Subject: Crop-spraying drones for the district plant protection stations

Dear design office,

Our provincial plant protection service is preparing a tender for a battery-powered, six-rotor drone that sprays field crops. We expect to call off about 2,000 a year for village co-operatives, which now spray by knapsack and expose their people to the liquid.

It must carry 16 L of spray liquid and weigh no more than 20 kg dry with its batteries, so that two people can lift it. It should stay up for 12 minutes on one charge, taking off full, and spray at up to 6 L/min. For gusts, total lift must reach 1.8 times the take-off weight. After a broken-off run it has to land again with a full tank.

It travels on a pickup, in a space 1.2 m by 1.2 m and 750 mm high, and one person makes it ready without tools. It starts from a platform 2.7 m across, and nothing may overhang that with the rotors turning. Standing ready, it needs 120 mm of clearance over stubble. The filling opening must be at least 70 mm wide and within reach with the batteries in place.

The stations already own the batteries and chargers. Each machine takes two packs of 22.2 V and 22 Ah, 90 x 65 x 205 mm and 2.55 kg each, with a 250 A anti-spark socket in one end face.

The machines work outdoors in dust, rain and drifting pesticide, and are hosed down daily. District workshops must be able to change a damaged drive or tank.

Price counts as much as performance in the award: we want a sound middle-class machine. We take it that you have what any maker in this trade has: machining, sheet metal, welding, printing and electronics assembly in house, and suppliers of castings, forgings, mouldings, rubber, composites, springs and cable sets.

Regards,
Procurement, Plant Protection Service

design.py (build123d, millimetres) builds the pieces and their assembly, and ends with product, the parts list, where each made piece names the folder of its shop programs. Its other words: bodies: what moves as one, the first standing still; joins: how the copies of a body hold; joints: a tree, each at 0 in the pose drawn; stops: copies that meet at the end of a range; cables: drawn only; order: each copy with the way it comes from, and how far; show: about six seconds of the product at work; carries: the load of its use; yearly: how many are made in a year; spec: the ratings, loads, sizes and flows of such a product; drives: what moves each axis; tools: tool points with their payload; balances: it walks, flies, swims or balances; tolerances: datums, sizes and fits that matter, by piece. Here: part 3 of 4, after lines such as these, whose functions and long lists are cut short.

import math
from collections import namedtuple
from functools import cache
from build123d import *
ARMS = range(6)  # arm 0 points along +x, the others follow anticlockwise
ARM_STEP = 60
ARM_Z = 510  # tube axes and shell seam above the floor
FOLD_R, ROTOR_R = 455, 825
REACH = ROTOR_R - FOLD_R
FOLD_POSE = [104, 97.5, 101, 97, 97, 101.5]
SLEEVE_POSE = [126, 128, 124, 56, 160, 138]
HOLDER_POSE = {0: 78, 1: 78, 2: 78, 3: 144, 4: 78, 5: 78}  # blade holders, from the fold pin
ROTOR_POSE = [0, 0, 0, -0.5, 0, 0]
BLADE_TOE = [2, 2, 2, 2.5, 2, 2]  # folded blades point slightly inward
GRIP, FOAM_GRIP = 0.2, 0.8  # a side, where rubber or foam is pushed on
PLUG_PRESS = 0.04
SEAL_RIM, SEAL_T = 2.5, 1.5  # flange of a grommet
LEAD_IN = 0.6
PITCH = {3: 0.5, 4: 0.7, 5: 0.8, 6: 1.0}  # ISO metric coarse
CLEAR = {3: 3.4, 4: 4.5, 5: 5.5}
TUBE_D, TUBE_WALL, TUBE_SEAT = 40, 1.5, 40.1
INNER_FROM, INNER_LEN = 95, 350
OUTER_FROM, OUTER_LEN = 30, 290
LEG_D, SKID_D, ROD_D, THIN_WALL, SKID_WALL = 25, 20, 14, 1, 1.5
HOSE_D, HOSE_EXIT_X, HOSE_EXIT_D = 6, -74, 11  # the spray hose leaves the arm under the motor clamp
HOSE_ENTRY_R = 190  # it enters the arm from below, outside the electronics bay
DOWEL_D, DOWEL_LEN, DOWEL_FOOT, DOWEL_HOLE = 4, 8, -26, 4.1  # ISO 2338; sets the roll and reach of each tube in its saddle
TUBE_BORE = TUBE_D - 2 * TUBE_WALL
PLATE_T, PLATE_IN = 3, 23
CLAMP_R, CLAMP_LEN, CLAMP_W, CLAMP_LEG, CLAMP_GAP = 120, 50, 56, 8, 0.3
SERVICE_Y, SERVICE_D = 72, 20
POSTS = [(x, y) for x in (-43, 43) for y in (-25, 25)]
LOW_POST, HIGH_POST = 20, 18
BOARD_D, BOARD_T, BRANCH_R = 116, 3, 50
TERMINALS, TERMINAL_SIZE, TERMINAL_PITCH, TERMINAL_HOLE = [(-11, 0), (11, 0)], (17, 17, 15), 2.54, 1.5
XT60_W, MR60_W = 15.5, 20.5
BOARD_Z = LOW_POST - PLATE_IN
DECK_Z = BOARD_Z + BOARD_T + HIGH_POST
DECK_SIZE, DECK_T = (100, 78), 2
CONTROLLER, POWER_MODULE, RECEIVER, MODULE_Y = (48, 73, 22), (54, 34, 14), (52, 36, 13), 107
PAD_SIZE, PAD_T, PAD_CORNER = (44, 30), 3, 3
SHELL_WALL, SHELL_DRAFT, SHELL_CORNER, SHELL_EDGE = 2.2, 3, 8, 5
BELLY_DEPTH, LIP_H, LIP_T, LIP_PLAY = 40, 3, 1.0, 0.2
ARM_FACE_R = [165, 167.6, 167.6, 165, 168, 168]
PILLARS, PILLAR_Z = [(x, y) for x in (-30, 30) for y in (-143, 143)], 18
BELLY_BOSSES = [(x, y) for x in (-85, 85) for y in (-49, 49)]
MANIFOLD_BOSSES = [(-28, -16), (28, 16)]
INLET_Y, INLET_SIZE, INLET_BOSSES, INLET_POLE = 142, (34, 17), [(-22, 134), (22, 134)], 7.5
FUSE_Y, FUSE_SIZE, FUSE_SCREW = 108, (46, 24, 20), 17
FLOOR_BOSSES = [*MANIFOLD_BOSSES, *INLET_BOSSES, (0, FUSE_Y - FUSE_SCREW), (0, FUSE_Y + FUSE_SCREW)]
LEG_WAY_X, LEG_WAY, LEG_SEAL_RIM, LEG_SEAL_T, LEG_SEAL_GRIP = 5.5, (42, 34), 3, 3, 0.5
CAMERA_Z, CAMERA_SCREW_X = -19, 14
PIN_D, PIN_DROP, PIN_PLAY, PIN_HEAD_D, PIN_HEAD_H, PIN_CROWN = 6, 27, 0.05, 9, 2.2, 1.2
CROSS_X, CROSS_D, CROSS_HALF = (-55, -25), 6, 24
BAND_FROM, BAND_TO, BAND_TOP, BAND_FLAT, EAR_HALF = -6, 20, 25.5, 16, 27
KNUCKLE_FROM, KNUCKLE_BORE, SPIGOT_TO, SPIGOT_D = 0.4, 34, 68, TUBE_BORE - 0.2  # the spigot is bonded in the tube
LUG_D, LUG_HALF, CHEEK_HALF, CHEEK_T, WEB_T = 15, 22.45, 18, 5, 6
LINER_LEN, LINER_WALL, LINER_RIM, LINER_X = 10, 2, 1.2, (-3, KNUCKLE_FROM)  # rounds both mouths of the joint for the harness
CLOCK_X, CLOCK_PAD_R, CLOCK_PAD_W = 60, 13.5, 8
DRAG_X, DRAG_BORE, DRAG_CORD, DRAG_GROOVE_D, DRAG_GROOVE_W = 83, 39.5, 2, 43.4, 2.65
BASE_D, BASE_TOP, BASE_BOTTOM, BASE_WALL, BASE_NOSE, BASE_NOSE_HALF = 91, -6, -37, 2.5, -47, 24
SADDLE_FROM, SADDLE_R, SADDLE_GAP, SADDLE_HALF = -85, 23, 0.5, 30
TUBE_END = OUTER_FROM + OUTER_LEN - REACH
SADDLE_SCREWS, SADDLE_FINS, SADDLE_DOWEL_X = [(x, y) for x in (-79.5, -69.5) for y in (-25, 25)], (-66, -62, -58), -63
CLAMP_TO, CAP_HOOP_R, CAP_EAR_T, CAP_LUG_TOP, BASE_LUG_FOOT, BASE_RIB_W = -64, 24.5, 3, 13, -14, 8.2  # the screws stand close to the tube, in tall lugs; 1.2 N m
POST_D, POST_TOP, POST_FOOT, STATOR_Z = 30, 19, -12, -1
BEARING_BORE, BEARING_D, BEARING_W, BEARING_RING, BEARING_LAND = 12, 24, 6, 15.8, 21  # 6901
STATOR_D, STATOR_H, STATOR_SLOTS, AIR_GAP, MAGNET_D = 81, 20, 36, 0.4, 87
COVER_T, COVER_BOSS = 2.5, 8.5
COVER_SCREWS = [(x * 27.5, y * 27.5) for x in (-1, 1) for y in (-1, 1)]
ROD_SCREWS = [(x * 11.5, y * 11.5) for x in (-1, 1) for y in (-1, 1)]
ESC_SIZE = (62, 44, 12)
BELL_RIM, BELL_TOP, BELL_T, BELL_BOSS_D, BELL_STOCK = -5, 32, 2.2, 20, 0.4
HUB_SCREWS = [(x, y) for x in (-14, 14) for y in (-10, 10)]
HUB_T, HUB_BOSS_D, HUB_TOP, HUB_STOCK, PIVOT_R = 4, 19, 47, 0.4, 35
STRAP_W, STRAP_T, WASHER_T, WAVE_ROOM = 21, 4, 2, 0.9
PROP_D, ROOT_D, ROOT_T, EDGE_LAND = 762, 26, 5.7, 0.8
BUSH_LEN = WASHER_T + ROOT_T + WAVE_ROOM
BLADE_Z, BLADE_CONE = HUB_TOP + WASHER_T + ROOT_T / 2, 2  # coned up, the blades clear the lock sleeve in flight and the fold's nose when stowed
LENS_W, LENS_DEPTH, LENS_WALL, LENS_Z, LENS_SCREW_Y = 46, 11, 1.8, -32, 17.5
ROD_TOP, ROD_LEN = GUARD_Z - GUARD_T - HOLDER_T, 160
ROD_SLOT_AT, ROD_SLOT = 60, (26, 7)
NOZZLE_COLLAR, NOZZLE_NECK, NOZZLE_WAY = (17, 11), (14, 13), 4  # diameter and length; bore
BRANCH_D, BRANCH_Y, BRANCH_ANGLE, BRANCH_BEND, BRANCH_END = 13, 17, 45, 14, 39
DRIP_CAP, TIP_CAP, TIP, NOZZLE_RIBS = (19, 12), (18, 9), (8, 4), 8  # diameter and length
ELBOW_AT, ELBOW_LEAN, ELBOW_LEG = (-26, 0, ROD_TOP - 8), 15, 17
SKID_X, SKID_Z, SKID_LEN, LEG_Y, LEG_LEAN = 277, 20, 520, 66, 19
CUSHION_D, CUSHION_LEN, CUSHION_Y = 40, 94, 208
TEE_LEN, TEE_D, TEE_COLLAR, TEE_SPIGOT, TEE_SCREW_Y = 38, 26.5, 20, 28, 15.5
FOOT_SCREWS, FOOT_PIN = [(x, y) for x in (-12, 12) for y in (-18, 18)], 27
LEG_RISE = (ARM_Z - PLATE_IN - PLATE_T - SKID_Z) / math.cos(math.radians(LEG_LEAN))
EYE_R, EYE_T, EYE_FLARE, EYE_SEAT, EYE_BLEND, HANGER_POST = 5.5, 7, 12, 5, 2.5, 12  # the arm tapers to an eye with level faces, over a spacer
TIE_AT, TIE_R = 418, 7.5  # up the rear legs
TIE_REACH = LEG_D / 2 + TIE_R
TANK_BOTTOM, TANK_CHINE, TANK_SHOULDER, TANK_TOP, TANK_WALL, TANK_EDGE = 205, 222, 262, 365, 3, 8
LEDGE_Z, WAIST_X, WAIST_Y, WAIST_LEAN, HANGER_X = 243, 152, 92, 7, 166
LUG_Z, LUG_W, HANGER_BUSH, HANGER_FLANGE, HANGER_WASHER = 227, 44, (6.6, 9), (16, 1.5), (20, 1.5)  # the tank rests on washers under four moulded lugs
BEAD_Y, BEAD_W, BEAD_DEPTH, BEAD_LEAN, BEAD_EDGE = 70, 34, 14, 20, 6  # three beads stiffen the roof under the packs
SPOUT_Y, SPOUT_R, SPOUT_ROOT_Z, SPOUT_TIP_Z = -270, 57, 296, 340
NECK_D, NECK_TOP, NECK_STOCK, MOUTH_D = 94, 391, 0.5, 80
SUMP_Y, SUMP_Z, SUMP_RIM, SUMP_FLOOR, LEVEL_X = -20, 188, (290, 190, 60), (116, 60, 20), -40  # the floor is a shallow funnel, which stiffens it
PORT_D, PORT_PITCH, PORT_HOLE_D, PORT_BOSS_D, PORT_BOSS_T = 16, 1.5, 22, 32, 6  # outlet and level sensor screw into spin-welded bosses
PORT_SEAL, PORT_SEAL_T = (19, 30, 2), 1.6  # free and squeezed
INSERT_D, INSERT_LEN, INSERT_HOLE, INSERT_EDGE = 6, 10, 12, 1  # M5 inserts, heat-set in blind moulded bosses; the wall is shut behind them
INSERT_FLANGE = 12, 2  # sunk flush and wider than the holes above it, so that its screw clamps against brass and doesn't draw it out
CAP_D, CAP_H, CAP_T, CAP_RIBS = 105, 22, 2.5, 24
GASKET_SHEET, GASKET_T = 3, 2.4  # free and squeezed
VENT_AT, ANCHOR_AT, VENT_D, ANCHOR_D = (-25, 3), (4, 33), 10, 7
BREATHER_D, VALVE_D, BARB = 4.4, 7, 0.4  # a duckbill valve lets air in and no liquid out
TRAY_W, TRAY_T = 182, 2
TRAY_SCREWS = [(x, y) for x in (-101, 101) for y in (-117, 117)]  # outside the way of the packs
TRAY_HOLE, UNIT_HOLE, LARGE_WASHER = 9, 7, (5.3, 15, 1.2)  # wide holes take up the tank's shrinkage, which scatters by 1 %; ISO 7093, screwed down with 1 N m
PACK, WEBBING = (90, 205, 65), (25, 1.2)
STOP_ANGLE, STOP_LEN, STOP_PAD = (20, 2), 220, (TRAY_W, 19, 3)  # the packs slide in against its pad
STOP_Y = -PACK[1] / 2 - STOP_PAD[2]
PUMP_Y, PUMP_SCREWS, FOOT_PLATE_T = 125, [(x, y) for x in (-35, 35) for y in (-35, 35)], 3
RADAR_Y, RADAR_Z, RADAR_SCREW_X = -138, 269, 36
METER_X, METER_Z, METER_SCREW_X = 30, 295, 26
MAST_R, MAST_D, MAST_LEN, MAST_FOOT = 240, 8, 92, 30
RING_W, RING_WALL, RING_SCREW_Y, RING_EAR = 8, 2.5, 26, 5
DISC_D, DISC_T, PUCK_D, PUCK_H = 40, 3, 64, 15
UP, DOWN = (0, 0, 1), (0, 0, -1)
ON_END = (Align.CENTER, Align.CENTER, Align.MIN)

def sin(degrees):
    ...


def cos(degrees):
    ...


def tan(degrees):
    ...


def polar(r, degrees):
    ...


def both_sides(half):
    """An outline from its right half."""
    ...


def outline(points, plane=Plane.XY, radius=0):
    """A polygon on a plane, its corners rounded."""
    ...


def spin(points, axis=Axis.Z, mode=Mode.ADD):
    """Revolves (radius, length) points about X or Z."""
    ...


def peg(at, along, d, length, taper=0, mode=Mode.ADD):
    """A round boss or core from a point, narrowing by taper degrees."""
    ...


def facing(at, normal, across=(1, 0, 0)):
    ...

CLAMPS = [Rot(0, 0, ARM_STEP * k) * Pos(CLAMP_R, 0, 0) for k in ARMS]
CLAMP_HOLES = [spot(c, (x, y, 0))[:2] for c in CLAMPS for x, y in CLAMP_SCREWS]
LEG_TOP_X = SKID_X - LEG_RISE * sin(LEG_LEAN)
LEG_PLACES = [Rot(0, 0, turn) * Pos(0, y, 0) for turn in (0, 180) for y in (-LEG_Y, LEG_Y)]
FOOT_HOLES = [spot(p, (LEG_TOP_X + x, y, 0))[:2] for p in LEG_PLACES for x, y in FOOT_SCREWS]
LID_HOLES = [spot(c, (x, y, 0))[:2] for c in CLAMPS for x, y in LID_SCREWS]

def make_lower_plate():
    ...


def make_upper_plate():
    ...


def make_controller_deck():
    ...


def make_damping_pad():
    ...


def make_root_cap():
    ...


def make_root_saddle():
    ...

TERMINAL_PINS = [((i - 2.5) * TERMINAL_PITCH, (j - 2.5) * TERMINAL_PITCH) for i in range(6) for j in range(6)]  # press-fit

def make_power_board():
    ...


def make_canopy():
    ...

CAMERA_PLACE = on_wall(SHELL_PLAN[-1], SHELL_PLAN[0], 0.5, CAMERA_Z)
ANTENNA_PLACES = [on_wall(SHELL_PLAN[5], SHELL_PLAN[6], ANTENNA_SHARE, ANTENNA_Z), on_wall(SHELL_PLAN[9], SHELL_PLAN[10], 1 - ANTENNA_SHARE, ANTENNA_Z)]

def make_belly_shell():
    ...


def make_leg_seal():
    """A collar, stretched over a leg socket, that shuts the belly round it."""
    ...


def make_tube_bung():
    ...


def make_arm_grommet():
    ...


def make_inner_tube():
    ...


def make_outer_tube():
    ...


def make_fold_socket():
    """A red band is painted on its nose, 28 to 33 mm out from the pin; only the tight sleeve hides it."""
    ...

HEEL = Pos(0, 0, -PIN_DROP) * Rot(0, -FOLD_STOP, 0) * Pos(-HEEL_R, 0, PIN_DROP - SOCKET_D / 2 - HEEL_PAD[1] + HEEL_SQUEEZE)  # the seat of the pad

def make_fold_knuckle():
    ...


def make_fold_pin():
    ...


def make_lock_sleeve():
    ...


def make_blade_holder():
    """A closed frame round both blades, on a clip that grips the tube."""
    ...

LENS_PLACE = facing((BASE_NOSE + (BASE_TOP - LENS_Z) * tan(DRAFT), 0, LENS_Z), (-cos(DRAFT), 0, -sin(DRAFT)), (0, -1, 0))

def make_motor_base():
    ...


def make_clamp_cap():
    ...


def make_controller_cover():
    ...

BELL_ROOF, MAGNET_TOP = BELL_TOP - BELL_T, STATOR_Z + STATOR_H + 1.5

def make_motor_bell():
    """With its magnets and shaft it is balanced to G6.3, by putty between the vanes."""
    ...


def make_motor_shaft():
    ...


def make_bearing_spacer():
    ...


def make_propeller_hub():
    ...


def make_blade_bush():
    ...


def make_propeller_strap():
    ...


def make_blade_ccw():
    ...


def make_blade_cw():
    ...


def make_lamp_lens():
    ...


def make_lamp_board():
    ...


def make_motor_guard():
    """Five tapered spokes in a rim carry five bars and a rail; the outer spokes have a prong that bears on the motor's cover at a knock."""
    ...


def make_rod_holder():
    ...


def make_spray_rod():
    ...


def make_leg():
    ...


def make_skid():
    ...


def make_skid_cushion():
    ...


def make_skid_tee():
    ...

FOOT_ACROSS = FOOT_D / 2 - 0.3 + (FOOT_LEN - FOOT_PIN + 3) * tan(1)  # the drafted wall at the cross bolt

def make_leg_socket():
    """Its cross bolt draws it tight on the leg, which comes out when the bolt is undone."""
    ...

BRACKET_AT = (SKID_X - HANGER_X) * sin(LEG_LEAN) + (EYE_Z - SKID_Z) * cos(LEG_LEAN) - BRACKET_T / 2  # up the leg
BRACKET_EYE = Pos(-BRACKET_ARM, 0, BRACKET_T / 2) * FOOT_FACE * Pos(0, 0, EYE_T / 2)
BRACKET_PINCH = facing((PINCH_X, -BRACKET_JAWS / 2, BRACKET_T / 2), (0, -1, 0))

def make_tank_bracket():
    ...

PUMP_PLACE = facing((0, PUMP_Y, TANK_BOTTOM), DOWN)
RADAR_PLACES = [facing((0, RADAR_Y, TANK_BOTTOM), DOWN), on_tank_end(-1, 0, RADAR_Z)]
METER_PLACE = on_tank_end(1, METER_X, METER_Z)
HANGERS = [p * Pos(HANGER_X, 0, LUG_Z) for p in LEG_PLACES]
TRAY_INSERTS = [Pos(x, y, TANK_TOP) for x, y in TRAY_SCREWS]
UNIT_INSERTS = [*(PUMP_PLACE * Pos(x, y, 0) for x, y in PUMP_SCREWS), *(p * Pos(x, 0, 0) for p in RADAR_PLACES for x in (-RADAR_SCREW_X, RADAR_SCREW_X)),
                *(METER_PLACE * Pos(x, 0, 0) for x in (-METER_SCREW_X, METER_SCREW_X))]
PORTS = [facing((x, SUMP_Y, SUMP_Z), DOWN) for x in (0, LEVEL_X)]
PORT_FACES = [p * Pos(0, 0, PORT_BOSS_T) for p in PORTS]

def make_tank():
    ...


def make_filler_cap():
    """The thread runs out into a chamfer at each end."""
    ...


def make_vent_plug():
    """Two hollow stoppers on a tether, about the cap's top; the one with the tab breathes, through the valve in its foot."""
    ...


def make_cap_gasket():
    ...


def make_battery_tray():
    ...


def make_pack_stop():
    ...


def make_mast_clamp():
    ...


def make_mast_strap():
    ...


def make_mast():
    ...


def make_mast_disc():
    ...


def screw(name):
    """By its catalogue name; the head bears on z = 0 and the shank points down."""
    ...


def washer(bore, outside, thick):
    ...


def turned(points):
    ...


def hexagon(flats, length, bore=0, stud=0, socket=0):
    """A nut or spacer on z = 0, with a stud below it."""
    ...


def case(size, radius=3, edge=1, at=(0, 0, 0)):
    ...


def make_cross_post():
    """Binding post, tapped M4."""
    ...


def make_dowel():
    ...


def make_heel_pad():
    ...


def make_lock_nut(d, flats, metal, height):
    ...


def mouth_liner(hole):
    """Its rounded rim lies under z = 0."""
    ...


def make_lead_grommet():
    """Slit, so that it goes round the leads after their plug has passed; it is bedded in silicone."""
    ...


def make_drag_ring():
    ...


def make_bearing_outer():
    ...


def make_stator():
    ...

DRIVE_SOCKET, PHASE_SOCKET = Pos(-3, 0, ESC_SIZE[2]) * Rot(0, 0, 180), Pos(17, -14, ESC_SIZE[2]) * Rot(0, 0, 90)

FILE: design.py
def make_motor_controller():
    with BuildPart() as piece:
        add(case(ESC_SIZE, 5))
        add([DRIVE_SOCKET * make_socket(XT60_W), PHASE_SOCKET * make_socket(MR60_W)])
    return piece.part


ELBOW_DOWN = (sin(ELBOW_LEAN), 0, -cos(ELBOW_LEAN))
ELBOW_PORTS = [Pos(*ELBOW_AT) * facing(Vector(along) * ELBOW_LEG, along, (0, 1, 0)) for along in ((-1, 0, 0), ELBOW_DOWN)]
NOZZLE_Z = ROD_TOP - ROD_LEN


def make_elbow():
    with BuildPart() as piece:
        Sphere(5.6)
        for along in ((-1, 0, 0), ELBOW_DOWN):
            peg((0, 0, 0), along, 10, 6)
            peg(Vector(along) * 4.5, along, 12, ELBOW_LEG - 4.5)
        for along in ((-1, 0, 0), ELBOW_DOWN):
            peg(Vector(along) * -1, along, 4, 10, mode=Mode.SUBTRACT)
            peg(Vector(along) * 7, along, HOSE_D, ELBOW_LEG, mode=Mode.SUBTRACT)
    return piece.part


def make_elbow_collet():
    return turned([(HOSE_D / 2, 0), (4.5, 0), (4.5, 1.2), (6, 1.2), (6, 2.4), (5, 3), (HOSE_D / 2 + 0.6, 3), (HOSE_D / 2, 2.4)])


def make_rod_hose():
    start, bend = (Vector(ELBOW_AT) + Vector(ELBOW_DOWN) * run for run in (7, 29))
    with BuildPart() as piece:
        with BuildLine() as path:
            FilletPolyline(start, bend, (0, 0, ROD_TOP - ROD_SLOT_AT - 13), (0, 0, NOZZLE_Z - 10), radius=30)
        with BuildSketch(Plane(origin=start, z_dir=ELBOW_DOWN)):
            Circle(HOSE_D / 2)
            Circle(HOSE_D / 2 - 1, mode=Mode.SUBTRACT)
        sweep(path=path.line)
    return piece.part


def ribbed_cap(plane, d, length):
    """A screw cap with grip ribs."""
    with BuildSketch(plane) as plan:
        Circle(d / 2)
        with PolarLocations(d / 2, NOZZLE_RIBS, 180 / NOZZLE_RIBS):
            Rectangle(2.4, 1.6)
    extrude(plan.sketch, length)


def make_nozzle():
    """Pinch collar, neck and a ribbed fork, with a drip valve on its face and a flat-fan tip under each branch; about the rod's end."""
    (collar, grip), (neck, fork), (valve, proud), (tip, tip_len) = NOZZLE_COLLAR, NOZZLE_NECK, DRIP_CAP, TIP
    knee, ear = -fork - BRANCH_Y / tan(BRANCH_ANGLE), -collar / 2 - 3
    with BuildPart() as half:
        with BuildLine() as path:
            FilletPolyline((0, 0, -fork), (0, BRANCH_Y, knee), (0, BRANCH_Y, -BRANCH_END), radius=BRANCH_BEND)
        across = lambda share: Plane(origin=path.wire() @ share, x_dir=(1, 0, 0), z_dir=path.wire() % share)
        with BuildSketch(across(0)):
            Circle(BRANCH_D / 2)
        sweep(path=path.line)
        for share in (0.18, 0.68):
            peg(across(share).origin, across(share).z_dir, BRANCH_D + 4, 1.6)
        ribbed_cap(across(1), *TIP_CAP)
        peg((0, BRANCH_Y, -BRANCH_END - TIP_CAP[1]), DOWN, tip, tip_len, 15)
    with BuildPart() as passage:
        with BuildSketch(across(0)):
            Circle(NOZZLE_WAY / 2)
        sweep(path=path.line)
        peg(across(1).origin, DOWN, NOZZLE_WAY - 1, TIP_CAP[1] + tip_len)
    with BuildPart() as piece:
        spin([(0, -fork - 8), (neck / 2, -fork - 5), (neck / 2, -2), (collar / 2, -0.5), (collar / 2, grip - 0.5), (collar / 2 - 0.5, grip), (0, grip)])
        with Locations((0, ear + 1, grip / 2)):
            Box(7, 8, 7)
        with Locations((0, ear, grip / 2 + 1)):
            Box(1, collar, grip, mode=Mode.SUBTRACT)
        peg((-6, ear, grip / 2), (1, 0, 0), 5.5, 2.5)  # the pinch screw
        peg((-6, ear, grip / 2), (1, 0, 0), 3, 11)
        with PolarLocations(0, 2):
            add(half.part)
        face = Plane(origin=(0, 0, -fork - valve / 2), z_dir=(-1, 0, 0))
        peg(face.origin, face.z_dir, valve - 3, proud)
        ribbed_cap(face.offset(proud / 2), valve, proud / 2)
        peg(face.offset(proud).origin, face.z_dir, valve - 6, 1, 45)
        with PolarLocations(0, 2):
            add(passage.part, mode=Mode.SUBTRACT)
        peg((0, 0, 0), UP, ROD_D, grip, mode=Mode.SUBTRACT)
        peg((0, 0, 0), DOWN, HOSE_D, 10, mode=Mode.SUBTRACT)
        peg((0, 0, 0), DOWN, NOZZLE_WAY + 1, fork + NOZZLE_WAY, mode=Mode.SUBTRACT)
    return piece.part


def make_camera():
    with BuildPart() as piece:
        with BuildSketch():
            SlotOverall(102, 32)
            add(outline(both_sides([(20, -18), (28, -13), (28, 13), (20, 18)])))
        extrude(amount=24)
        chamfer(piece.faces().sort_by(Axis.Z)[-1].edges(), 1)
        peg((0, 0, 24), UP, 18, 9)
        peg((0, 0, 33), DOWN, 12, 1, mode=Mode.SUBTRACT)
        for x in (-CAMERA_SCREW_X, CAMERA_SCREW_X):
            peg((x, 0, 0), UP, 3, 8, mode=Mode.SUBTRACT)
    return piece.part


def make_camera_lamp():
    with BuildPart() as piece:
        with Locations((0, 0, -5.5)):
            Sphere(9.5)
        split(bisect_by=Plane.XY)
    return piece.part


def make_antenna():
    """SMA bulkhead, knuckle and whip; the whip hangs."""
    with BuildPart() as piece:
        spin([(0, -8), (3, -8), (3, 0), (6, 0), (6, 4), (5.2, 4.5), (5.2, 20), (3.8, 22), (3.8, 30), (0, 30)])
        with Locations((0, 0, 31)):
            Sphere(6.3)
        peg((0, 0, 31), (0, -1, 0), 10.5, 108, 0.6)
    return piece.part


def make_puck():
    with BuildPart() as piece:
        Cylinder(PUCK_D / 2, PUCK_H, align=ON_END)
        fillet(piece.edges().group_by(Axis.Z)[-1], 7.5)
        fillet(piece.edges().group_by(Axis.Z)[0], 3)
        spin([(22.7, PUCK_H), (24, PUCK_H), (24, PUCK_H - 0.6), (22.7, PUCK_H - 0.6)], mode=Mode.SUBTRACT)
        peg((0, 4 - PUCK_D / 2, 6), (0, -1, 0), 11, 8, 14)
    return piece.part


def make_socket(width):
    """A keyed power socket that lies on a face; the mouth points along +x."""
    with BuildPart() as piece:
        add(case((16, width, 8.2), 1, 0.5, (1, 0, 0)))
        with Locations((9, 0, 4.1)):
            Box(7, width - 2, 6, align=(Align.MAX, Align.CENTER, Align.CENTER), mode=Mode.SUBTRACT)
    return piece.part


def make_plug(width):
    with BuildPart() as piece:
        add(case((14, width, 8.2), 1, 0.5, (16, 0, 0)))
        with Locations((9, 0, 4.1)):
            Box(7, width - 2 + PLUG_PRESS, 6 + PLUG_PRESS, align=(Align.MAX, Align.CENTER, Align.CENTER))
    return piece.part


def make_main_terminal():
    with BuildPart() as piece:
        add(case(TERMINAL_SIZE, 2))
        with Locations(TERMINAL_PINS):
            Cylinder((TERMINAL_HOLE + PLUG_PRESS) / 2, BOARD_T, align=(Align.CENTER, Align.CENTER, Align.MAX))
    return piece.part


def make_main_socket():
    ears = [(x, y - INLET_Y) for x, y in INLET_BOSSES]
    with BuildPart() as piece:
        add(case((*INLET_SIZE, 16), 2))
        with BuildSketch():
            RectangleRounded(INLET_SIZE[0] + 5, INLET_SIZE[1] + 4, 3)
            SlotCenterPoint((0, ears[1][1]), ears[1], 7.5)
            with Locations(ears):
                Circle(CLEAR[3] / 2, mode=Mode.SUBTRACT)
        extrude(amount=-2)
        add(case((INLET_SIZE[0] - 4, INLET_SIZE[1] - 4, 12), 1.5, 0.5, (0, 0, -2)), mode=Mode.SUBTRACT)
    return piece.part


def make_main_plug():
    with BuildPart() as piece:
        add(case((*INLET_SIZE, 24), 2, 0.5, (0, 0, -26)))
        add(case((INLET_SIZE[0] - 4 + PLUG_PRESS, INLET_SIZE[1] - 4 + PLUG_PRESS, 12), 1.5, 0.5, (0, 0, -2)))
    return piece.part


def make_fuse_holder():
    with BuildPart() as piece:
        add(case(FUSE_SIZE, 4, 2))
        with BuildSketch():
            SlotCenterToCenter(2 * FUSE_SCREW, 9, rotation=90)
            with GridLocations(1, 2 * FUSE_SCREW, 1, 2):
                Circle(CLEAR[3] / 2, mode=Mode.SUBTRACT)
        extrude(amount=2)
    return piece.part


PACK_INLET = facing((0, PACK[1] / 2 - 2, PACK[2] / 2), (0, -1, 0))

def make_battery_pack():
    with BuildPart() as piece:
        add(case(PACK, 4, 0.5))
        add(PACK_INLET * case((INLET_SIZE[0] - 4, INLET_SIZE[1] - 4, 12), 1.5, 0.5, (0, 0, -2)), mode=Mode.SUBTRACT)
    return piece.part


def make_cable_tie():
    """Round a leg and the leads beside it."""
    with BuildPart() as piece:
        with BuildSketch():
            for by, mode in ((1.2, Mode.ADD), (0, Mode.SUBTRACT)):
                near, far = LEG_D / 2 + by, TIE_R + by
                lean = math.degrees(math.asin((near - far) / TIE_REACH))
                (x, y), (u, v) = polar(near, lean), polar(far, lean)
                with BuildSketch(mode=mode):
                    Circle(near)
                    with Locations((0, TIE_REACH)):
                        Circle(far)
                    add(outline(both_sides([(x, y), (u, TIE_REACH + v)])))
        extrude(amount=2.4, both=True)
    return piece.part


MANIFOLD_PORT_R, MANIFOLD_PORT_Z = 26, -12


def make_manifold():
    with BuildPart() as piece:
        peg((0, 0, 0), DOWN, 34, 20)
        with BuildSketch():
            SlotCenterPoint((0, 0), MANIFOLD_BOSSES[1], 10)
            with Locations(MANIFOLD_BOSSES):
                Circle(CLEAR[3] / 2, mode=Mode.SUBTRACT)
        extrude(amount=-2)
        ports = [((*polar(1, ARM_STEP * k), 0), HOSE_D, MANIFOLD_PORT_R) for k in ARMS] + [((0, 1, 0), 8, MANIFOLD_PORT_R + 8)]
        for along, d, length in ports:
            peg(Vector(0, 0, MANIFOLD_PORT_Z) + Vector(along) * 12, along, d + 2.6, length - 12)
        for along, d, length in ports:
            peg(Vector(0, 0, MANIFOLD_PORT_Z) + Vector(along) * 8, along, d - 2, length, mode=Mode.SUBTRACT)
        peg((0, 0, MANIFOLD_PORT_Z + 4), DOWN, 22, 8, mode=Mode.SUBTRACT)
        peg((0, 0, 0), DOWN, 22, 1.5, mode=Mode.SUBTRACT)
    return piece.part


def foot_plate(size, holes):
    """The flange of a unit that stands on the tank's inserts."""
    with BuildSketch() as shape:
        RectangleRounded(*size, 7)
        with Locations(holes):
            Circle(UNIT_HOLE / 2, mode=Mode.SUBTRACT)
    extrude(shape.sketch, FOOT_PLATE_T, dir=UP)


PUMP_AXIS_Z, PUMP_INLET, PUMP_OUTLET = 37, (0, 72, 37), (39, 46, 37)


def make_pump():
    with BuildPart() as piece:
        foot_plate((86, 86), PUMP_SCREWS)
        add(case((34, 70, 14), 2, at=(0, -5, 1)))
        peg((0, -68, PUMP_AXIS_Z), (0, 1, 0), 55, 88)
        add(case((52, 44, 58), 8, 4, (0, 41, 10)))
        peg(PUMP_INLET, (0, -1, 0), 15, 12)
        peg((20, 57, PUMP_AXIS_Z), (1, 0, 0), 11, 25)
        peg(PUMP_OUTLET, (0, 1, 0), 12, 18)
        peg(PUMP_INLET, (0, -1, 0), 10.5, 16, mode=Mode.SUBTRACT)
        peg(PUMP_OUTLET, (0, 1, 0), 6.5, 12, mode=Mode.SUBTRACT)
    return piece.part


def make_radar():
    with BuildPart() as piece:
        foot_plate((2 * RADAR_SCREW_X + 16, 32), [(-RADAR_SCREW_X, 0), (RADAR_SCREW_X, 0)])
        add(case((56, 32, 15), 4, 2, (0, 0, 1)))
    return piece.part


METER_PORT = (0, 30, 15)


def make_flowmeter():
    with BuildPart() as piece:
        foot_plate((2 * METER_SCREW_X + 16, 18), [(-METER_SCREW_X, 0), (METER_SCREW_X, 0)])
        peg((0, 0, 0), UP, 34, 26.5)
        peg(METER_PORT, (0, -1, 0), 12, 2 * METER_PORT[1])
        peg(METER_PORT, (0, -1, 0), 6.5, 2 * METER_PORT[1], mode=Mode.SUBTRACT)
    return piece.part


OUTLET_Z = SUMP_Z - PORT_BOSS_T
OUTLET_PORT = (0, 24, TANK_BOTTOM - PUMP_AXIS_Z - OUTLET_Z)


def grommet(hole, bore, wall, rim=SEAL_RIM):
    """A top-hat grommet; its flange lies under z = 0 and its lip catches behind the wall."""
    r, flange, top = hole / 2, hole / 2 + rim, wall + 2
    return turned([(bore / 2, -SEAL_T), (flange, -SEAL_T), (flange, 0), (r + GRIP, 0), (r + GRIP, wall), (r + 0.8, wall), (r - 0.5, top), (bore / 2, top)])


def make_tank_insert():
    (flange, thick), bore, r = INSERT_FLANGE, 2.5, (INSERT_D + PLUG_PRESS) / 2
    return turned([(bore, 0), (flange / 2, 0), (flange / 2, -thick), (r, -thick), (r, -INSERT_LEN), (bore, -INSERT_LEN)])


def make_port_boss():
    """Its pilot lies in the drilled wall, under z = 0."""
    pilot = PORT_HOLE_D / 2 - 0.1
    return turned([(PORT_D / 2, -TANK_WALL), (pilot - LEAD_IN, -TANK_WALL), (pilot, LEAD_IN - TANK_WALL), (pilot, 0), (PORT_BOSS_D / 2, 0), (PORT_BOSS_D / 2, PORT_BOSS_T), (PORT_D / 2, PORT_BOSS_T)])


def make_hanger_bush():
    (bore, outside), (flange, thick), length = HANGER_BUSH, HANGER_FLANGE, LEDGE_Z - LUG_Z
    r = (outside + PLUG_PRESS) / 2
    return turned([(bore / 2, 0), (r - LEAD_IN / 2, 0), (r, LEAD_IN), (r, length), (flange / 2, length), (flange / 2, length + thick), (bore / 2, length + thick)])


def make_vent_valve():
    """Duckbill; its bill points into the tank and is shut at rest."""
    r = VALVE_D / 2 + GRIP
    with BuildPart() as piece:
        peg((0, 0, 0), DOWN, 2 * r, 16)
        extrude(outline(both_sides([(0.6, -16), (r, -7), (r, 0)]), Plane.XZ), r, both=True, mode=Mode.INTERSECT)
        spin([(0, 0), (r - 1, 0), (r - 1, -7), (0, -14.5)], mode=Mode.SUBTRACT)
    return piece.part


PORT_THREAD = PORT_BOSS_T + TANK_WALL
PORT_STUD = [(PORT_SEAL[1] / 2, -PORT_SEAL_T - 3), (PORT_SEAL[1] / 2, -PORT_SEAL_T), (PORT_SEAL[0] / 2 - 0.1, -PORT_SEAL_T), (PORT_SEAL[0] / 2 - 0.1, 0), (PORT_D / 2, 0), (PORT_D / 2, PORT_THREAD)]  # flange, shoulder, thread


def make_tank_outlet():
    """Swivel elbow."""
    z = OUTLET_PORT[2]
    with BuildPart() as piece:
        spin([(0, z - 8), (8.5, z - 8), (8.5, PORT_STUD[0][1]), *PORT_STUD, (0, PORT_THREAD)])
        peg(OUTLET_PORT, (0, -1, 0), 15, OUTLET_PORT[1])
        peg(OUTLET_PORT, (0, -1, 0), 10.5, OUTLET_PORT[1], mode=Mode.SUBTRACT)
        peg((0, 0, z - 5.5), UP, 10, 40, mode=Mode.SUBTRACT)
    return piece.part


def make_level_sensor():
    return turned([(0, -14), (9, -14), (9, PORT_STUD[0][1]), *PORT_STUD, (5, PORT_THREAD), (5, PORT_THREAD + 4), (0, PORT_THREAD + 9)])


def make_pack_strap():
    wide, high = TRAY_W, TRAY_T + PACK[2]
    with BuildPart() as piece:
        with BuildSketch(Plane.XZ):
            with Locations((0, high / 2)):
                RectangleRounded(wide + 2 * WEBBING[1], high + 2 * WEBBING[1], WEBBING[1])
                Rectangle(wide, high, mode=Mode.SUBTRACT)
        extrude(amount=WEBBING[0] / 2, both=True)
    return piece.part


# ======================================================================== Places

HUB = Pos(0, 0, ARM_Z)
FLIP, ALONG_X, FACE_LEFT, FACE_RIGHT = Rot(180, 0, 0), Rot(0, 90, 0), Rot(-90, 0, 0), Rot(90, 0, 0)
ROOTS = [HUB * Rot(0, 0, ARM_STEP * k) for k in ARMS]
FOLDS = [a * Pos(FOLD_R, 0, 0) for a in ROOTS]
HUNG = [f * Pos(0, 0, -PIN_DROP) * Rot(0, angle, 0) * Pos(0, 0, PIN_DROP) for f, angle in zip(FOLDS, FOLD_POSE)]
SLEEVES = [h * Pos(slid, 0, 0) for h, slid in zip(HUNG, SLEEVE_POSE)]
MOTORS = [h * Pos(REACH, 0, 0) for h in HUNG]
ROTORS = [m * Rot(0, 0, angle) for m, angle in zip(MOTORS, ROTOR_POSE)]
PIVOTS = [r * Pos(0, side * PIVOT_R, 0) for r in ROTORS for side in (1, -1)]
BLADES = [r * Pos(0, side * PIVOT_R, BLADE_Z) * Rot(0, 0, 180 + side * toe) for r, toe in zip(ROTORS, BLADE_TOE) for side in (1, -1)]
SKIDS = [Rot(0, 0, turn) * Pos(SKID_X, 0, SKID_Z) * Rot(0, -LEG_LEAN, 0) for turn in (0, 180)]
TEES = [s * Pos(0, y, 0) for s in SKIDS for y in (-LEG_Y, LEG_Y)]
FEET = [t * Pos(0, 0, LEG_RISE) for t in TEES]
BRACKETS = [t * Pos(0, 0, BRACKET_AT) for t in TEES]
TIES = [TEES[1] * Pos(0, 0, TIE_AT), TEES[2] * Pos(0, 0, TIE_AT) * Rot(0, 0, 180)]
BELLY_FLOOR = HUB * Pos(0, 0, -BELLY_DEPTH)
BOARD_TOP = HUB * Pos(0, 0, BOARD_Z + BOARD_T)
TOP_DECK = HUB * Pos(0, 0, PLATE_IN + PLATE_T)
TRAY = Pos(0, 0, TANK_TOP)
TRAY_SEATS = [TRAY * Pos(x, y, TRAY_T + (STOP_ANGLE[1] if y < 0 else 0)) for x, y in TRAY_SCREWS]
UNIT_SEATS = [p * Pos(0, 0, FOOT_PLATE_T) for p in UNIT_INSERTS]
CAP = Pos(0, SPOUT_Y, NECK_TOP + GASKET_T)
MAST = ROOTS[0] * Pos(MAST_R, 0, 0)
MAST_TOP = MAST * Pos(0, 0, MAST_FOOT + MAST_LEN)
PUCK = MAST_TOP * Pos(0, 0, DISC_T) * Rot(0, 0, 15)
CONTROLLER_Z = DECK_Z + DECK_T + PAD_T
ESCS = [m * Pos(0, 0, BASE_BOTTOM) for m in MOTORS]


def each(frames, *within):
    return [f * w for f in frames for w in within]


def grid(points, z, turn=Location()):
    return [Pos(x, y, z) * turn for x, y in points]


AT = {
    "Lower plate": [HUB * Pos(0, 0, -PLATE_IN - PLATE_T)], "Upper plate": [HUB * Pos(0, 0, PLATE_IN)],
    "Root saddle": each([HUB * c for c in CLAMPS], FLIP), "Root cap": [HUB * c for c in CLAMPS],
    "Saddle screw": each([HUB], *grid(CLAMP_HOLES, -PLATE_IN - PLATE_T, FLIP)), "Root screw": each([HUB], *grid(CLAMP_HOLES, PLATE_IN)),
    "Tube dowel": [*each(ROOTS, Pos(CLAMP_R, 0, DOWEL_FOOT)), *each(MOTORS, Pos(SADDLE_DOWEL_X, 0, DOWEL_FOOT))], "Plate screw": each([TOP_DECK], *grid(LID_HOLES, 0)),
    "Board post": each([HUB], *grid(POSTS, -PLATE_IN)), "Post screw": each([HUB], *grid(POSTS, -PLATE_IN - PLATE_T, FLIP)),
    "Power board": [HUB * Pos(0, 0, BOARD_Z)], "Main terminal": each([BOARD_TOP], *grid(TERMINALS, 0)),
    "Branch socket": [BOARD_TOP * Rot(0, 0, ARM_STEP * k) * Pos(BRANCH_R, 0, 0) for k in ARMS],
    "Deck post": each([BOARD_TOP], *grid(POSTS, 0)), "Controller deck": [HUB * Pos(0, 0, DECK_Z)], "Deck screw": each([HUB], *grid(POSTS, DECK_Z + DECK_T)),
    "Damping pad": [*each([HUB], *grid([(0, -18), (0, 18)], DECK_Z + DECK_T)), *each([TOP_DECK], *grid([(0, -MODULE_Y), (0, MODULE_Y)], 0))],
    "Flight controller": [HUB * Pos(0, 0, CONTROLLER_Z)], "Power module": [TOP_DECK * Pos(0, -MODULE_Y, PAD_T)], "Receiver": [TOP_DECK * Pos(0, MODULE_Y, PAD_T)],
    "Canopy": [HUB], "Belly shell": [HUB], "Canopy insert": each([HUB], *grid(PILLARS, PILLAR_Z, FLIP)), "Canopy screw": each([HUB], *grid(PILLARS, PILLAR_Z - 3, FLIP)),
    "Belly screw": each([HUB], *grid(BELLY_BOSSES, -PLATE_IN)), "Arm grommet": [a * Pos(r, 0, 0) * ALONG_X for a, r in zip(ROOTS, ARM_FACE_R)],
    "Camera": [HUB * CAMERA_PLACE], "Camera lamp": each([HUB * CAMERA_PLACE], *grid([(-34, 0), (34, 0)], 24)),
    "Camera screw": each([HUB * CAMERA_PLACE], *grid([(-CAMERA_SCREW_X, 0), (CAMERA_SCREW_X, 0)], -SHELL_WALL, FLIP)),
    "Antenna": [HUB * p for p in ANTENNA_PLACES], "Antenna nut": [HUB * p * Pos(0, 0, -SHELL_WALL) * FLIP for p in ANTENNA_PLACES],
    "Main socket": [BELLY_FLOOR * Pos(0, INLET_Y, 0)], "Manifold": [BELLY_FLOOR], "Service grommet": [BELLY_FLOOR * Pos(0, SERVICE_Y, 0)],
    "Floor screw": each([BELLY_FLOOR], *grid(FLOOR_BOSSES, -2, FLIP)), "Leg seal": [BELLY_FLOOR * p * Pos(LEG_TOP_X + LEG_WAY_X, 0, -LEG_SEAL_T) for p in LEG_PLACES],
    "Tube bung": each(ROOTS, Pos(INNER_FROM + 1, 0, 0) * ALONG_X), "Entry grommet": each(ROOTS, Pos(HOSE_ENTRY_R, 0, -TUBE_D / 2)),
    "Mouth liner": each(FOLDS, Pos(LINER_X[0], 0, 0) * ALONG_X * FLIP), "Knuckle liner": each(HUNG, Pos(LINER_X[1], 0, 0) * ALONG_X), "Heel pad": each(HUNG, HEEL * FLIP),
    "Inner tube": each(ROOTS, Pos(INNER_FROM, 0, 0)), "Fold socket": FOLDS,
    "Cross post": each(FOLDS, *(Pos(x, CROSS_HALF, 0) * FACE_LEFT for x in CROSS_X)), "Cross screw": each(FOLDS, *(Pos(x, -CROSS_HALF, 0) * FACE_RIGHT for x in CROSS_X)),
    "Fold pin": each(FOLDS, Pos(0, EAR_HALF, -PIN_DROP) * FACE_LEFT), "Pin screw": each(FOLDS, Pos(0, -EAR_HALF, -PIN_DROP) * FACE_RIGHT),
    "Fold washer": each(HUNG, Pos(0, LUG_HALF, -PIN_DROP) * FACE_LEFT, Pos(0, -LUG_HALF, -PIN_DROP) * FACE_RIGHT),
    "Fold knuckle": HUNG, "Outer tube": each(HUNG, Pos(OUTER_FROM, 0, 0)), "Clocking screw": each(HUNG, Pos(CLOCK_X, 0, 0.2 - TUBE_D / 2) * FLIP),
    "Lock sleeve": SLEEVES, "Drag ring": each(SLEEVES, Pos(DRAG_X, 0, 0) * ALONG_X),
    "Blade holder": [HUNG[k] * Location(Plane.YZ.offset(x)) for k, x in HOLDER_POSE.items()],
    "Motor base": MOTORS, "Clamp cap": MOTORS, "Clamp screw": each(MOTORS, *grid(SADDLE_SCREWS, CAP_LUG_TOP)),
    "Bearing outer ring": each(MOTORS, Pos(0, 0, POST_FOOT + BEARING_W) * FLIP, Pos(0, 0, POST_TOP - BEARING_W)),
    "Stator": each(MOTORS, Pos(0, 0, STATOR_Z)), "Magnet rotor": each(MOTORS, Pos(0, 0, MAGNET_TOP) * FLIP), "Motor bell": ROTORS, "Motor shaft": ROTORS,
    "Bearing spacer": each(MOTORS, Pos(0, 0, POST_FOOT + BEARING_W)), "Lead grommet": each(MOTORS, Pos(TUBE_END + 0.5, 0, 0)),
    "Shaft washer": each(MOTORS, Pos(0, 0, POST_FOOT) * FLIP), "Shaft screw": each(MOTORS, Pos(0, 0, POST_FOOT - LARGE_WASHER[2]) * FLIP),
    "Motor controller": ESCS, "Drive plug": each(ESCS, DRIVE_SOCKET), "Phase plug": each(ESCS, PHASE_SOCKET),
    "Controller cover": MOTORS, "Cover screw": each(MOTORS, *grid(COVER_SCREWS, BASE_BOTTOM - COVER_T, FLIP)),
    "Lamp board": each(MOTORS, LENS_PLACE), "Lamp lens": each(MOTORS, LENS_PLACE),
    "Lens screw": each(each(MOTORS, LENS_PLACE), *grid([(-LENS_SCREW_Y, 0), (LENS_SCREW_Y, 0)], LENS_DEPTH)),
    "Motor guard": MOTORS, "Rod holder": each(MOTORS, Pos(0, 0, ROD_TOP)), "Rod screw": each(MOTORS, *grid(ROD_SCREWS, ROD_TOP, FLIP)),
    "Spray rod": each(MOTORS, Pos(0, 0, ROD_TOP)), "Rod hose": MOTORS, "Nozzle": each(MOTORS, Pos(0, 0, NOZZLE_Z)),
    "Hose grommet": each(MOTORS, Pos(HOSE_EXIT_X, 0, -SADDLE_R)), "Elbow": each(MOTORS, Pos(*ELBOW_AT)), "Elbow collet": each(MOTORS, *ELBOW_PORTS),
    "Propeller hub": ROTORS, "Hub screw": each(ROTORS, *grid(HUB_SCREWS, BELL_TOP + HUB_T)),
    "Blade bush": each(PIVOTS, Pos(0, 0, HUB_TOP)), "Blade washer": each(BLADES, Pos(0, 0, -ROOT_T / 2 - WASHER_T)), "Wave washer": each(PIVOTS, Pos(0, 0, BLADE_Z + ROOT_T / 2 + 0.1)),
    "Propeller strap": each(ROTORS, Pos(0, 0, HUB_TOP + BUSH_LEN)), "Blade bolt": each(PIVOTS, Pos(0, 0, HUB_TOP + BUSH_LEN + STRAP_T)),
    "Blade CCW": [b for i, b in enumerate(BLADES) if i // 2 % 2 == 0], "Blade CW": [b for i, b in enumerate(BLADES) if i // 2 % 2],
    "Leg socket": FEET, "Socket screw": each([HUB], *grid(FOOT_HOLES, -PLATE_IN)),
    "Leg screw": each(FEET, Pos(0, -FOOT_ACROSS, -FOOT_PIN) * FACE_RIGHT), "Leg nut": each(FEET, Pos(0, FOOT_ACROSS, -FOOT_PIN) * FACE_LEFT),
    "Leg": each(TEES, Pos(0, 0, TEE_COLLAR)), "Skid tee": TEES, "Tee screw": each(TEES, *grid([(0, -TEE_SCREW_Y), (0, TEE_SCREW_Y)], TEE_D / 2)),
    "Skid": each(SKIDS, Pos(0, -SKID_LEN / 2, 0)), "Skid cushion": each(SKIDS, *(Pos(0, y - CUSHION_LEN / 2, 0) for y in (0, -CUSHION_Y, CUSHION_Y))),
    "Tank bracket": BRACKETS, "Hanger screw": each(BRACKETS, BRACKET_EYE), "Hanger post": each(BRACKETS, BRACKET_EYE * Pos(0, 0, -EYE_T) * FLIP), "Pinch screw": each(BRACKETS, BRACKET_PINCH),
    "Hanger bush": HANGERS, "Hanger washer": each(HANGERS, FLIP), "Hanger nut": each(HANGERS, Pos(0, 0, -HANGER_WASHER[1]) * FLIP),
    "Tank": [Location()], "Tank insert": TRAY_INSERTS + UNIT_INSERTS, "Port boss": PORTS, "Port seal": PORT_FACES, "Tank outlet": [PORT_FACES[0] * FLIP], "Level sensor": [PORT_FACES[1] * FLIP],
    "Pump": [PUMP_PLACE], "Radar": RADAR_PLACES, "Flowmeter": [METER_PLACE], "Unit screw": each(UNIT_SEATS, Pos(0, 0, LARGE_WASHER[2])),
    "Filler cap": [CAP], "Cap gasket": [CAP * Pos(0, 0, -GASKET_SHEET)], "Vent plug": [CAP * Pos(0, 0, CAP_T)], "Vent valve": [CAP * Pos(*VENT_AT, CAP_T)],
    "Battery tray": [TRAY], "Pack stop": [TRAY * Pos(0, STOP_Y, TRAY_T)], "Stop pad": [TRAY * Pos(0, STOP_Y, TRAY_T + STOP_ANGLE[0] / 2) * FACE_LEFT],
    "Tank washer": TRAY_SEATS + UNIT_SEATS, "Tray screw": each(TRAY_SEATS, Pos(0, 0, LARGE_WASHER[2])),
    "Battery pack": each([TRAY], *grid([(side * (TRAY_W - PACK[0]) / 2, 0) for side in (-1, 1)], TRAY_T)), "Pack strap": each([TRAY], *grid([(0, -BEAD_Y), (0, BEAD_Y)], 0)),
    "Mast clamp": [MAST * Location(Plane.YZ.offset(-RING_W / 2))], "Mast strap": [MAST * FLIP * Location(Plane.YZ.offset(-RING_W / 2))],
    "Mast screw": each([MAST], *grid([(0, -RING_SCREW_Y), (0, RING_SCREW_Y)], RING_EAR + SADDLE_GAP)),
    "Mast stud": [MAST * Pos(0, 0, MAST_FOOT + 6)], "Mast": [MAST * Pos(0, 0, MAST_FOOT)], "Mast disc": [MAST_TOP], "Disc screw": [MAST_TOP * Pos(0, 0, DISC_T - 0.04)], "Satellite puck": [PUCK],
}
AT.update({"Branch plug": AT["Branch socket"], "Main plug": AT["Main socket"], "Bearing inner ring": AT["Bearing outer ring"],
           "Pack plug": each(AT["Battery pack"], PACK_INLET), "Main fuse": [BELLY_FLOOR * Pos(0, FUSE_Y, 0) * FLIP], "Cable tie": TIES})

SCREWS = {"Saddle screw": "ISO7380 M4x10", "Root screw": "ISO4762 M4x30", "Plate screw": "ISO7380 M4x10", "Post screw": "ISO7380 M3x8", "Deck screw": "ISO7380 M3x8", "Canopy screw": "ISO4762 M3x8",
          "Belly screw": "TAPPING 2.9x9.5", "Floor screw": "TAPPING 2.9x9.5", "Camera screw": "ISO7380 M3x8", "Cross screw": "ISO7380 M4x8", "Pin screw": "ISO7380 M4x8",
          "Clocking screw": "ISO4026 M4x6", "Clamp screw": "ISO4762 M4x25", "Shaft screw": "ISO7380 M5x10", "Cover screw": "ISO7380 M3x8", "Lens screw": "ISO7380 M3x16",
          "Rod screw": "ISO7380 M3x12", "Hub screw": "ISO7380 M4x12", "Blade bolt": "ISO4762 M6x25", "Socket screw": "ISO7380 M4x10", "Leg screw": "ISO7380 M4x40", "Tee screw": "ISO7380 M3x5",
          "Hanger screw": "ISO7380 M5x50", "Pinch screw": "ISO4762 M3x12", "Unit screw": "ISO7380 M5x12", "Tray screw": "ISO7380 M5x12", "Mast screw": "ISO7380 M3x10",
          "Mast stud": "ISO4026 M4x12", "Disc screw": "ISO10642 M3x8"}

if __name__ == "__main__":

    def copies(piece, name):
        return [at * piece for at in AT[name]]

    assembly = Compound(children=[
        *copies(make_lower_plate(), "Lower plate"),  # Lower plate
        *copies(make_upper_plate(), "Upper plate"),  # Upper plate
        *copies(make_root_saddle(), "Root saddle"),  # Root saddle
        *copies(make_root_cap(), "Root cap"),  # Root cap
        *copies(make_dowel(), "Tube dowel"),  # Tube dowel
        *copies(screw(SCREWS["Saddle screw"]), "Saddle screw"),  # Saddle screw
        *copies(screw(SCREWS["Root screw"]), "Root screw"),  # Root screw
        *copies(screw(SCREWS["Plate screw"]), "Plate screw"),  # Plate screw
        *copies(hexagon(5.5, LOW_POST, 3), "Board post"),  # Board post
        *copies(screw(SCREWS["Post screw"]), "Post screw"),  # Post screw
        *copies(make_power_board(), "Power board"),  # Power board
        *copies(make_main_terminal(), "Main terminal"),  # Main terminal
        *copies(make_socket(XT60_W), "Branch socket"),  # Branch socket
        *copies(hexagon(5.5, HIGH_POST, 3, 8, 8), "Deck post"),  # Deck post
        *copies(make_controller_deck(), "Controller deck"),  # Controller deck
        *copies(screw(SCREWS["Deck screw"]), "Deck screw"),  # Deck screw
        *copies(make_damping_pad(), "Damping pad"),  # Damping pad
        *copies(case(CONTROLLER, 5, 2), "Flight controller"),  # Flight controller
        *copies(case(POWER_MODULE), "Power module"),  # Power module
        *copies(case(RECEIVER), "Receiver"),  # Receiver
        *copies(make_canopy(), "Canopy"),  # Canopy
        *copies(make_belly_shell(), "Belly shell"),  # Belly shell
        *copies(turned([(1.5, 0), (2, 0), (2, -4), (1.5, -4)]), "Canopy insert"),  # Canopy insert
        *copies(screw(SCREWS["Canopy screw"]), "Canopy screw"),  # Canopy screw
        *copies(screw(SCREWS["Belly screw"]), "Belly screw"),  # Belly screw
        *copies(make_arm_grommet(), "Arm grommet"),  # Arm grommet
        *copies(make_camera(), "Camera"),  # Camera
        *copies(make_camera_lamp(), "Camera lamp"),  # Camera lamp
        *copies(screw(SCREWS["Camera screw"]), "Camera screw"),  # Camera screw
        *copies(make_antenna(), "Antenna"),  # Antenna
        *copies(hexagon(10, 3, 6), "Antenna nut"),  # Antenna nut
        *copies(make_main_socket(), "Main socket"),  # Main socket
        *copies(make_manifold(), "Manifold"),  # Manifold
        *copies(screw(SCREWS["Floor screw"]), "Floor screw"),  # Floor screw
        *copies(make_leg_seal(), "Leg seal"),  # Leg seal
        *copies(make_inner_tube(), "Inner tube"),  # Inner tube
        *copies(make_tube_bung(), "Tube bung"),  # Tube bung
        *copies(grommet(HOSE_EXIT_D, HOSE_D + 1.5, TUBE_WALL + 1, 1.4), "Entry grommet"),  # Entry grommet
        *copies(make_fold_socket(), "Fold socket"),  # Fold socket
        *copies(make_cross_post(), "Cross post"),  # Cross post
        *copies(screw(SCREWS["Cross screw"]), "Cross screw"),  # Cross screw
        *copies(make_fold_pin(), "Fold pin"),  # Fold pin
        *copies(screw(SCREWS["Pin screw"]), "Pin screw"),  # Pin screw
        *copies(washer(6.4, 12, 0.5), "Fold washer"),  # Fold washer
        *copies(make_fold_knuckle(), "Fold knuckle"),  # Fold knuckle
        *copies(make_heel_pad(), "Heel pad"),  # Heel pad
        *copies(mouth_liner(TUBE_BORE), "Mouth liner"),  # Mouth liner
        *copies(mouth_liner(KNUCKLE_BORE), "Knuckle liner"),  # Knuckle liner
        *copies(make_outer_tube(), "Outer tube"),  # Outer tube
        *copies(screw(SCREWS["Clocking screw"]), "Clocking screw"),  # Clocking screw
        *copies(make_lock_sleeve(), "Lock sleeve"),  # Lock sleeve
        *copies(make_drag_ring(), "Drag ring"),  # Drag ring
        *copies(make_blade_holder(), "Blade holder"),  # Blade holder
        *copies(make_motor_base(), "Motor base"),  # Motor base
        *copies(make_clamp_cap(), "Clamp cap"),  # Clamp cap
        *copies(screw(SCREWS["Clamp screw"]), "Clamp screw"),  # Clamp screw
        *copies(make_bearing_outer(), "Bearing outer ring"),  # Bearing outer ring
        *copies(make_stator(), "Stator"),  # Stator
        *copies(washer(STATOR_D + 2 * AIR_GAP, MAGNET_D - 0.04, STATOR_H + 3), "Magnet rotor"),  # Magnet rotor
        *copies(make_motor_bell(), "Motor bell"),  # Motor bell
        *copies(make_motor_shaft(), "Motor shaft"),  # Motor shaft
        *copies(make_bearing_spacer(), "Bearing spacer"),  # Bearing spacer
        *copies(make_lead_grommet(), "Lead grommet"),  # Lead grommet
        *copies(washer(*LARGE_WASHER), "Shaft washer"),  # Shaft washer
        *copies(screw(SCREWS["Shaft screw"]), "Shaft screw"),  # Shaft screw
        *copies(make_motor_controller(), "Motor controller"),  # Motor controller
        *copies(make_plug(XT60_W), "Drive plug"),  # Drive plug
        *copies(make_plug(MR60_W), "Phase plug"),  # Phase plug
        *copies(make_controller_cover(), "Controller cover"),  # Controller cover
        *copies(screw(SCREWS["Cover screw"]), "Cover screw"),  # Cover screw
        *copies(make_lamp_board(), "Lamp board"),  # Lamp board
        *copies(make_lamp_lens(), "Lamp lens"),  # Lamp lens
        *copies(screw(SCREWS["Lens screw"]), "Lens screw"),  # Lens screw

        *copies(make_motor_guard(), "Motor guard"),  # Motor guard
        *copies(make_rod_holder(), "Rod holder"),  # Rod holder
        *copies(screw(SCREWS["Rod screw"]), "Rod screw"),  # Rod screw
        *copies(make_spray_rod(), "Spray rod"),  # Spray rod
        *copies(make_rod_hose(), "Rod hose"),  # Rod hose
        *copies(make_nozzle(), "Nozzle"),  # Nozzle
        *copies(make_elbow(), "Elbow"),  # Elbow
        *copies(make_elbow_collet(), "Elbow collet"),  # Elbow collet
        *copies(make_propeller_hub(), "Propeller hub"),  # Propeller hub
        *copies(screw(SCREWS["Hub screw"]), "Hub screw"),  # Hub screw
        *copies(make_blade_bush(), "Blade bush"),  # Blade bush
        *copies(washer(10.5, 20, WASHER_T), "Blade washer"),  # Blade washer
        *copies(washer(10.5, 20, 0.5), "Wave washer"),  # Wave washer
        *copies(make_propeller_strap(), "Propeller strap"),  # Propeller strap
        *copies(screw(SCREWS["Blade bolt"]), "Blade bolt"),  # Blade bolt
        *copies(make_blade_ccw(), "Blade CCW"),  # Blade CCW
        *copies(make_blade_cw(), "Blade CW"),  # Blade CW
        *copies(make_leg_socket(), "Leg socket"),  # Leg socket
        *copies(screw(SCREWS["Socket screw"]), "Socket screw"),  # Socket screw
        *copies(screw(SCREWS["Leg screw"]), "Leg screw"),  # Leg screw
        *copies(make_lock_nut(4, 7, 3.2, 5), "Leg nut"),  # Leg nut
        *copies(make_leg(), "Leg"),  # Leg
        *copies(make_skid_tee(), "Skid tee"),  # Skid tee
        *copies(screw(SCREWS["Tee screw"]), "Tee screw"),  # Tee screw
        *copies(make_skid(), "Skid"),  # Skid
        *copies(make_skid_cushion(), "Skid cushion"),  # Skid cushion
        *copies(make_tank_bracket(), "Tank bracket"),  # Tank bracket
        *copies(screw(SCREWS["Hanger screw"]), "Hanger screw"),  # Hanger screw
        *copies(hexagon(8, HANGER_POST, 5), "Hanger post"),  # Hanger post
        *copies(washer(5.3, *HANGER_WASHER), "Hanger washer"),  # Hanger washer
        *copies(make_lock_nut(5, 8, 4.7, 6.2), "Hanger nut"),  # Hanger nut
        *copies(screw(SCREWS["Pinch screw"]), "Pinch screw"),  # Pinch screw
        *copies(make_tank(), "Tank"),  # Tank
        *copies(make_tank_insert(), "Tank insert"),  # Tank insert
        *copies(make_hanger_bush(), "Hanger bush"),  # Hanger bush
        *copies(make_port_boss(), "Port boss"),  # Port boss
        *copies(make_tank_outlet(), "Tank outlet"),  # Tank outlet
        *copies(make_level_sensor(), "Level sensor"),  # Level sensor
        *copies(washer(*PORT_SEAL), "Port seal"),  # Port seal
        *copies(grommet(SERVICE_D, SERVICE_D - 3, SHELL_WALL), "Service grommet"),  # Service grommet
        *copies(grommet(HOSE_EXIT_D, HOSE_D + 1.5, SADDLE_R - TUBE_D / 2 + TUBE_WALL + 1, 1.4), "Hose grommet"),  # Hose grommet
        *copies(make_pump(), "Pump"),  # Pump
        *copies(make_radar(), "Radar"),  # Radar
        *copies(make_flowmeter(), "Flowmeter"),  # Flowmeter
        *copies(washer(*LARGE_WASHER), "Tank washer"),  # Tank washer
        *copies(screw(SCREWS["Unit screw"]), "Unit screw"),  # Unit screw
        *copies(make_filler_cap(), "Filler cap"),  # Filler cap
        *copies(make_cap_gasket(), "Cap gasket"),  # Cap gasket
        *copies(make_vent_plug(), "Vent plug"),  # Vent plug
        *copies(make_vent_valve(), "Vent valve"),  # Vent valve
        *copies(make_battery_tray(), "Battery tray"),  # Battery tray
        *copies(make_pack_stop(), "Pack stop"),  # Pack stop
        *copies(case(STOP_PAD, 1, 0.3), "Stop pad"),  # Stop pad
        *copies(screw(SCREWS["Tray screw"]), "Tray screw"),  # Tray screw
        *copies(make_battery_pack(), "Battery pack"),  # Battery pack
        *copies(make_main_plug(), "Pack plug"),  # Pack plug
        *copies(make_fuse_holder(), "Main fuse"),  # Main fuse
        *copies(make_cable_tie(), "Cable tie"),  # Cable tie
        *copies(make_pack_strap(), "Pack strap"),  # Pack strap
        *copies(make_mast_clamp(), "Mast clamp"),  # Mast clamp
        *copies(make_mast_strap(), "Mast strap"),  # Mast strap
        *copies(screw(SCREWS["Mast screw"]), "Mast screw"),  # Mast screw
        *copies(screw(SCREWS["Mast stud"]), "Mast stud"),  # Mast stud
        *copies(make_mast(), "Mast"),  # Mast
        *copies(make_mast_disc(), "Mast disc"),  # Mast disc
        *copies(screw(SCREWS["Disc screw"]), "Disc screw"),  # Disc screw
        *copies(make_puck(), "Satellite puck"),  # Satellite puck
        *copies(make_plug(XT60_W), "Branch plug"),  # Branch plug
        *copies(make_main_plug(), "Main plug"),  # Main plug
        *copies(washer(BEARING_BORE, BEARING_RING, BEARING_W), "Bearing inner ring"),  # Bearing inner ring
    ])

# ======================================================================== Product

CARBON, BLACK_METAL, BLACK_PLASTIC = "#1e1f21 plastic", "#1a1b1d paint", "#151618 plastic"
LAMINATE, DIE_CAST, WROUGHT, NYLON = "phenolic laminate", "aluminium A380", "aluminium 6061-T6", "PA6-GF30"
MADE = {
    **{name: (LAMINATE, CARBON) for name in ("Lower plate", "Upper plate", "Controller deck", "Battery tray", "Outer tube", "Skid", "Spray rod")},
    **{name: ("carbon fibre epoxy", CARBON) for name in ("Inner tube", "Leg")},  # a glass ply inside and out insulates it from the aluminium
    **{name: (DIE_CAST, BLACK_METAL) for name in ("Fold socket", "Fold knuckle", "Lock sleeve", "Motor base", "Clamp cap", "Controller cover", "Motor bell", "Propeller hub", "Leg socket", "Skid tee")},
    **{name: (WROUGHT, "black anodised") for name in ("Root saddle", "Root cap", "Propeller strap", "Tank bracket", "Pack stop", "Mast clamp", "Mast strap", "Mast", "Mast disc")},
    **{name: (NYLON, BLACK_PLASTIC) for name in ("Motor guard", "Rod holder", "Blade CCW", "Blade CW")},
    **{name: ("foam", "#1d1f21 foam") for name in ("Blade holder", "Skid cushion", "Damping pad", "Tube bung")},
    "Canopy": ("ASA", "#f0f0f0 plastic"), "Belly shell": ("ASA", "#f0f0f0 plastic"), "Arm grommet": ("rubber EPDM", "black rubber"), "Lamp lens": ("PC", "clear"),
    "Bearing spacer": (WROUGHT, "aluminium"), "Fold pin": ("stainless steel 303", "stainless steel"), "Blade bush": ("stainless steel 303", "stainless steel"),
    "Motor shaft": ("stainless steel 420", "stainless steel"), "Power board": ("FR4", "green plastic"), "Lamp board": ("FR4", "white plastic"),
    "Tank": ("HDPE", "#c4c7d0 plastic"), "Filler cap": ("PP", "#02469a plastic"), "Vent plug": ("TPE", "#6f92bf plastic"), "Cap gasket": ("rubber EPDM", "black rubber"),
    "Leg seal": ("rubber EPDM", "black rubber"),
}
pieces = {name: {"folder": name.lower().replace(" ", "_"), "material": material, "finish": finish} for name, (material, finish) in MADE.items()}
pieces.update({name: {"bought": size, "finish": "stainless steel", "material": "stainless steel 304"} for name, size in SCREWS.items()})


def thread(male, d, start, end, pitch=None):
    return {"male": male, "d": d, "pitch": pitch or PITCH[d], "from": list(start), "to": list(end)}


def buy(name, what, material, finish, grams, *threads):
    pieces[name] = {"bought": what, "material": material, "finish": finish, "grams": grams, **({"threads": list(threads)} if threads else {})}


for name, size in {"Canopy insert": "INSERT M3x4", "Antenna nut": "ISO4035 M6x0.75", "Drag ring": "ORING 39.5x2", "Blade washer": "NYLON M10", "Wave washer": "DIN137 M10", "Fold washer": "DIN137 M6",
                   "Bearing outer ring": "BEARING 6901", "Bearing inner ring": "BEARING 6901", "Tube dowel": "ISO2338 4x8", "Heel pad": "FOOT 10x1.5", "Leg nut": "ISO10511 M4", "Hanger nut": "ISO7040 M5"}.items():
    pieces[name] = {"bought": size}
MOTOR, ELBOW, CAMERA = "frameless brushless outrunner motor 81 x 20, 100 rpm/V, 48 V 3000 W", "push-in elbow 6 mm", "FPV camera with two LED lamps 12 V 6 W"
STEEL = "stainless steel 304", "stainless steel"
buy("Stator", MOTOR, "electrical steel M270-35A", "copper", 330)
buy("Magnet rotor", MOTOR, "mild steel S235", "steel", 120)
buy("Motor controller", "potted sensorless speed controller 52 V 80 A with 12 V lamp output, XT60 and MR60 sockets", WROUGHT, "black plastic", 85)
buy("Board post", "hex spacer M3 x 20, female", WROUGHT, "#b02030 paint", 1, thread(False, 3, (0, 0, 0), (0, 0, LOW_POST)))
buy("Deck post", "hex spacer M3 x 18, male-female", WROUGHT, "#b02030 paint", 1, thread(False, 3, (0, 0, HIGH_POST), (0, 0, HIGH_POST - 8)), thread(True, 3, (0, 0, 0), (0, 0, -8)))
buy("Hanger post", "hex spacer M5 x 12, female", WROUGHT, "black anodised", 1.3, thread(False, 5, (0, 0, 0), (0, 0, HANGER_POST)))
buy("Cross post", "binding post 6 x 48, tapped M4", *STEEL, 10, thread(False, 4, (0, 0, -2 * CROSS_HALF), (0, 0, 12 - 2 * CROSS_HALF)))
buy("Shaft washer", "large washer ISO 7093 M5", *STEEL, 1.5)
buy("Tank washer", "large washer ISO 7093 M5", *STEEL, 1.5)
buy("Tank insert", "flanged heat-set insert M5 x 10, flange 12", "brass C360", "brass", 2.2, thread(False, 5, (0, 0, 0), (0, 0, -INSERT_LEN)))
buy("Port boss", "spin-weld boss M16 x 1.5", "HDPE", "#c4c7d0 plastic", 4, thread(False, PORT_D, (0, 0, PORT_BOSS_T), (0, 0, -TANK_WALL), PORT_PITCH))
buy("Hanger bush", "flanged compression limiter 6.6 x 9 x 16", *STEEL, 6)
buy("Hanger washer", "mudguard washer 5.3 x 20 x 1.5", *STEEL, 3.5)
buy("Main terminal", "press-fit board terminal M8, 36 pins, 340 A, with side lug and rubber boot", "brass C360", "black rubber", 22)
buy("Branch socket", "XT60PW-F board socket 60 A", "PA6", "yellow plastic", 4)
buy("Branch plug", "XT60-M plug 60 A", "PA6", "yellow plastic", 4)
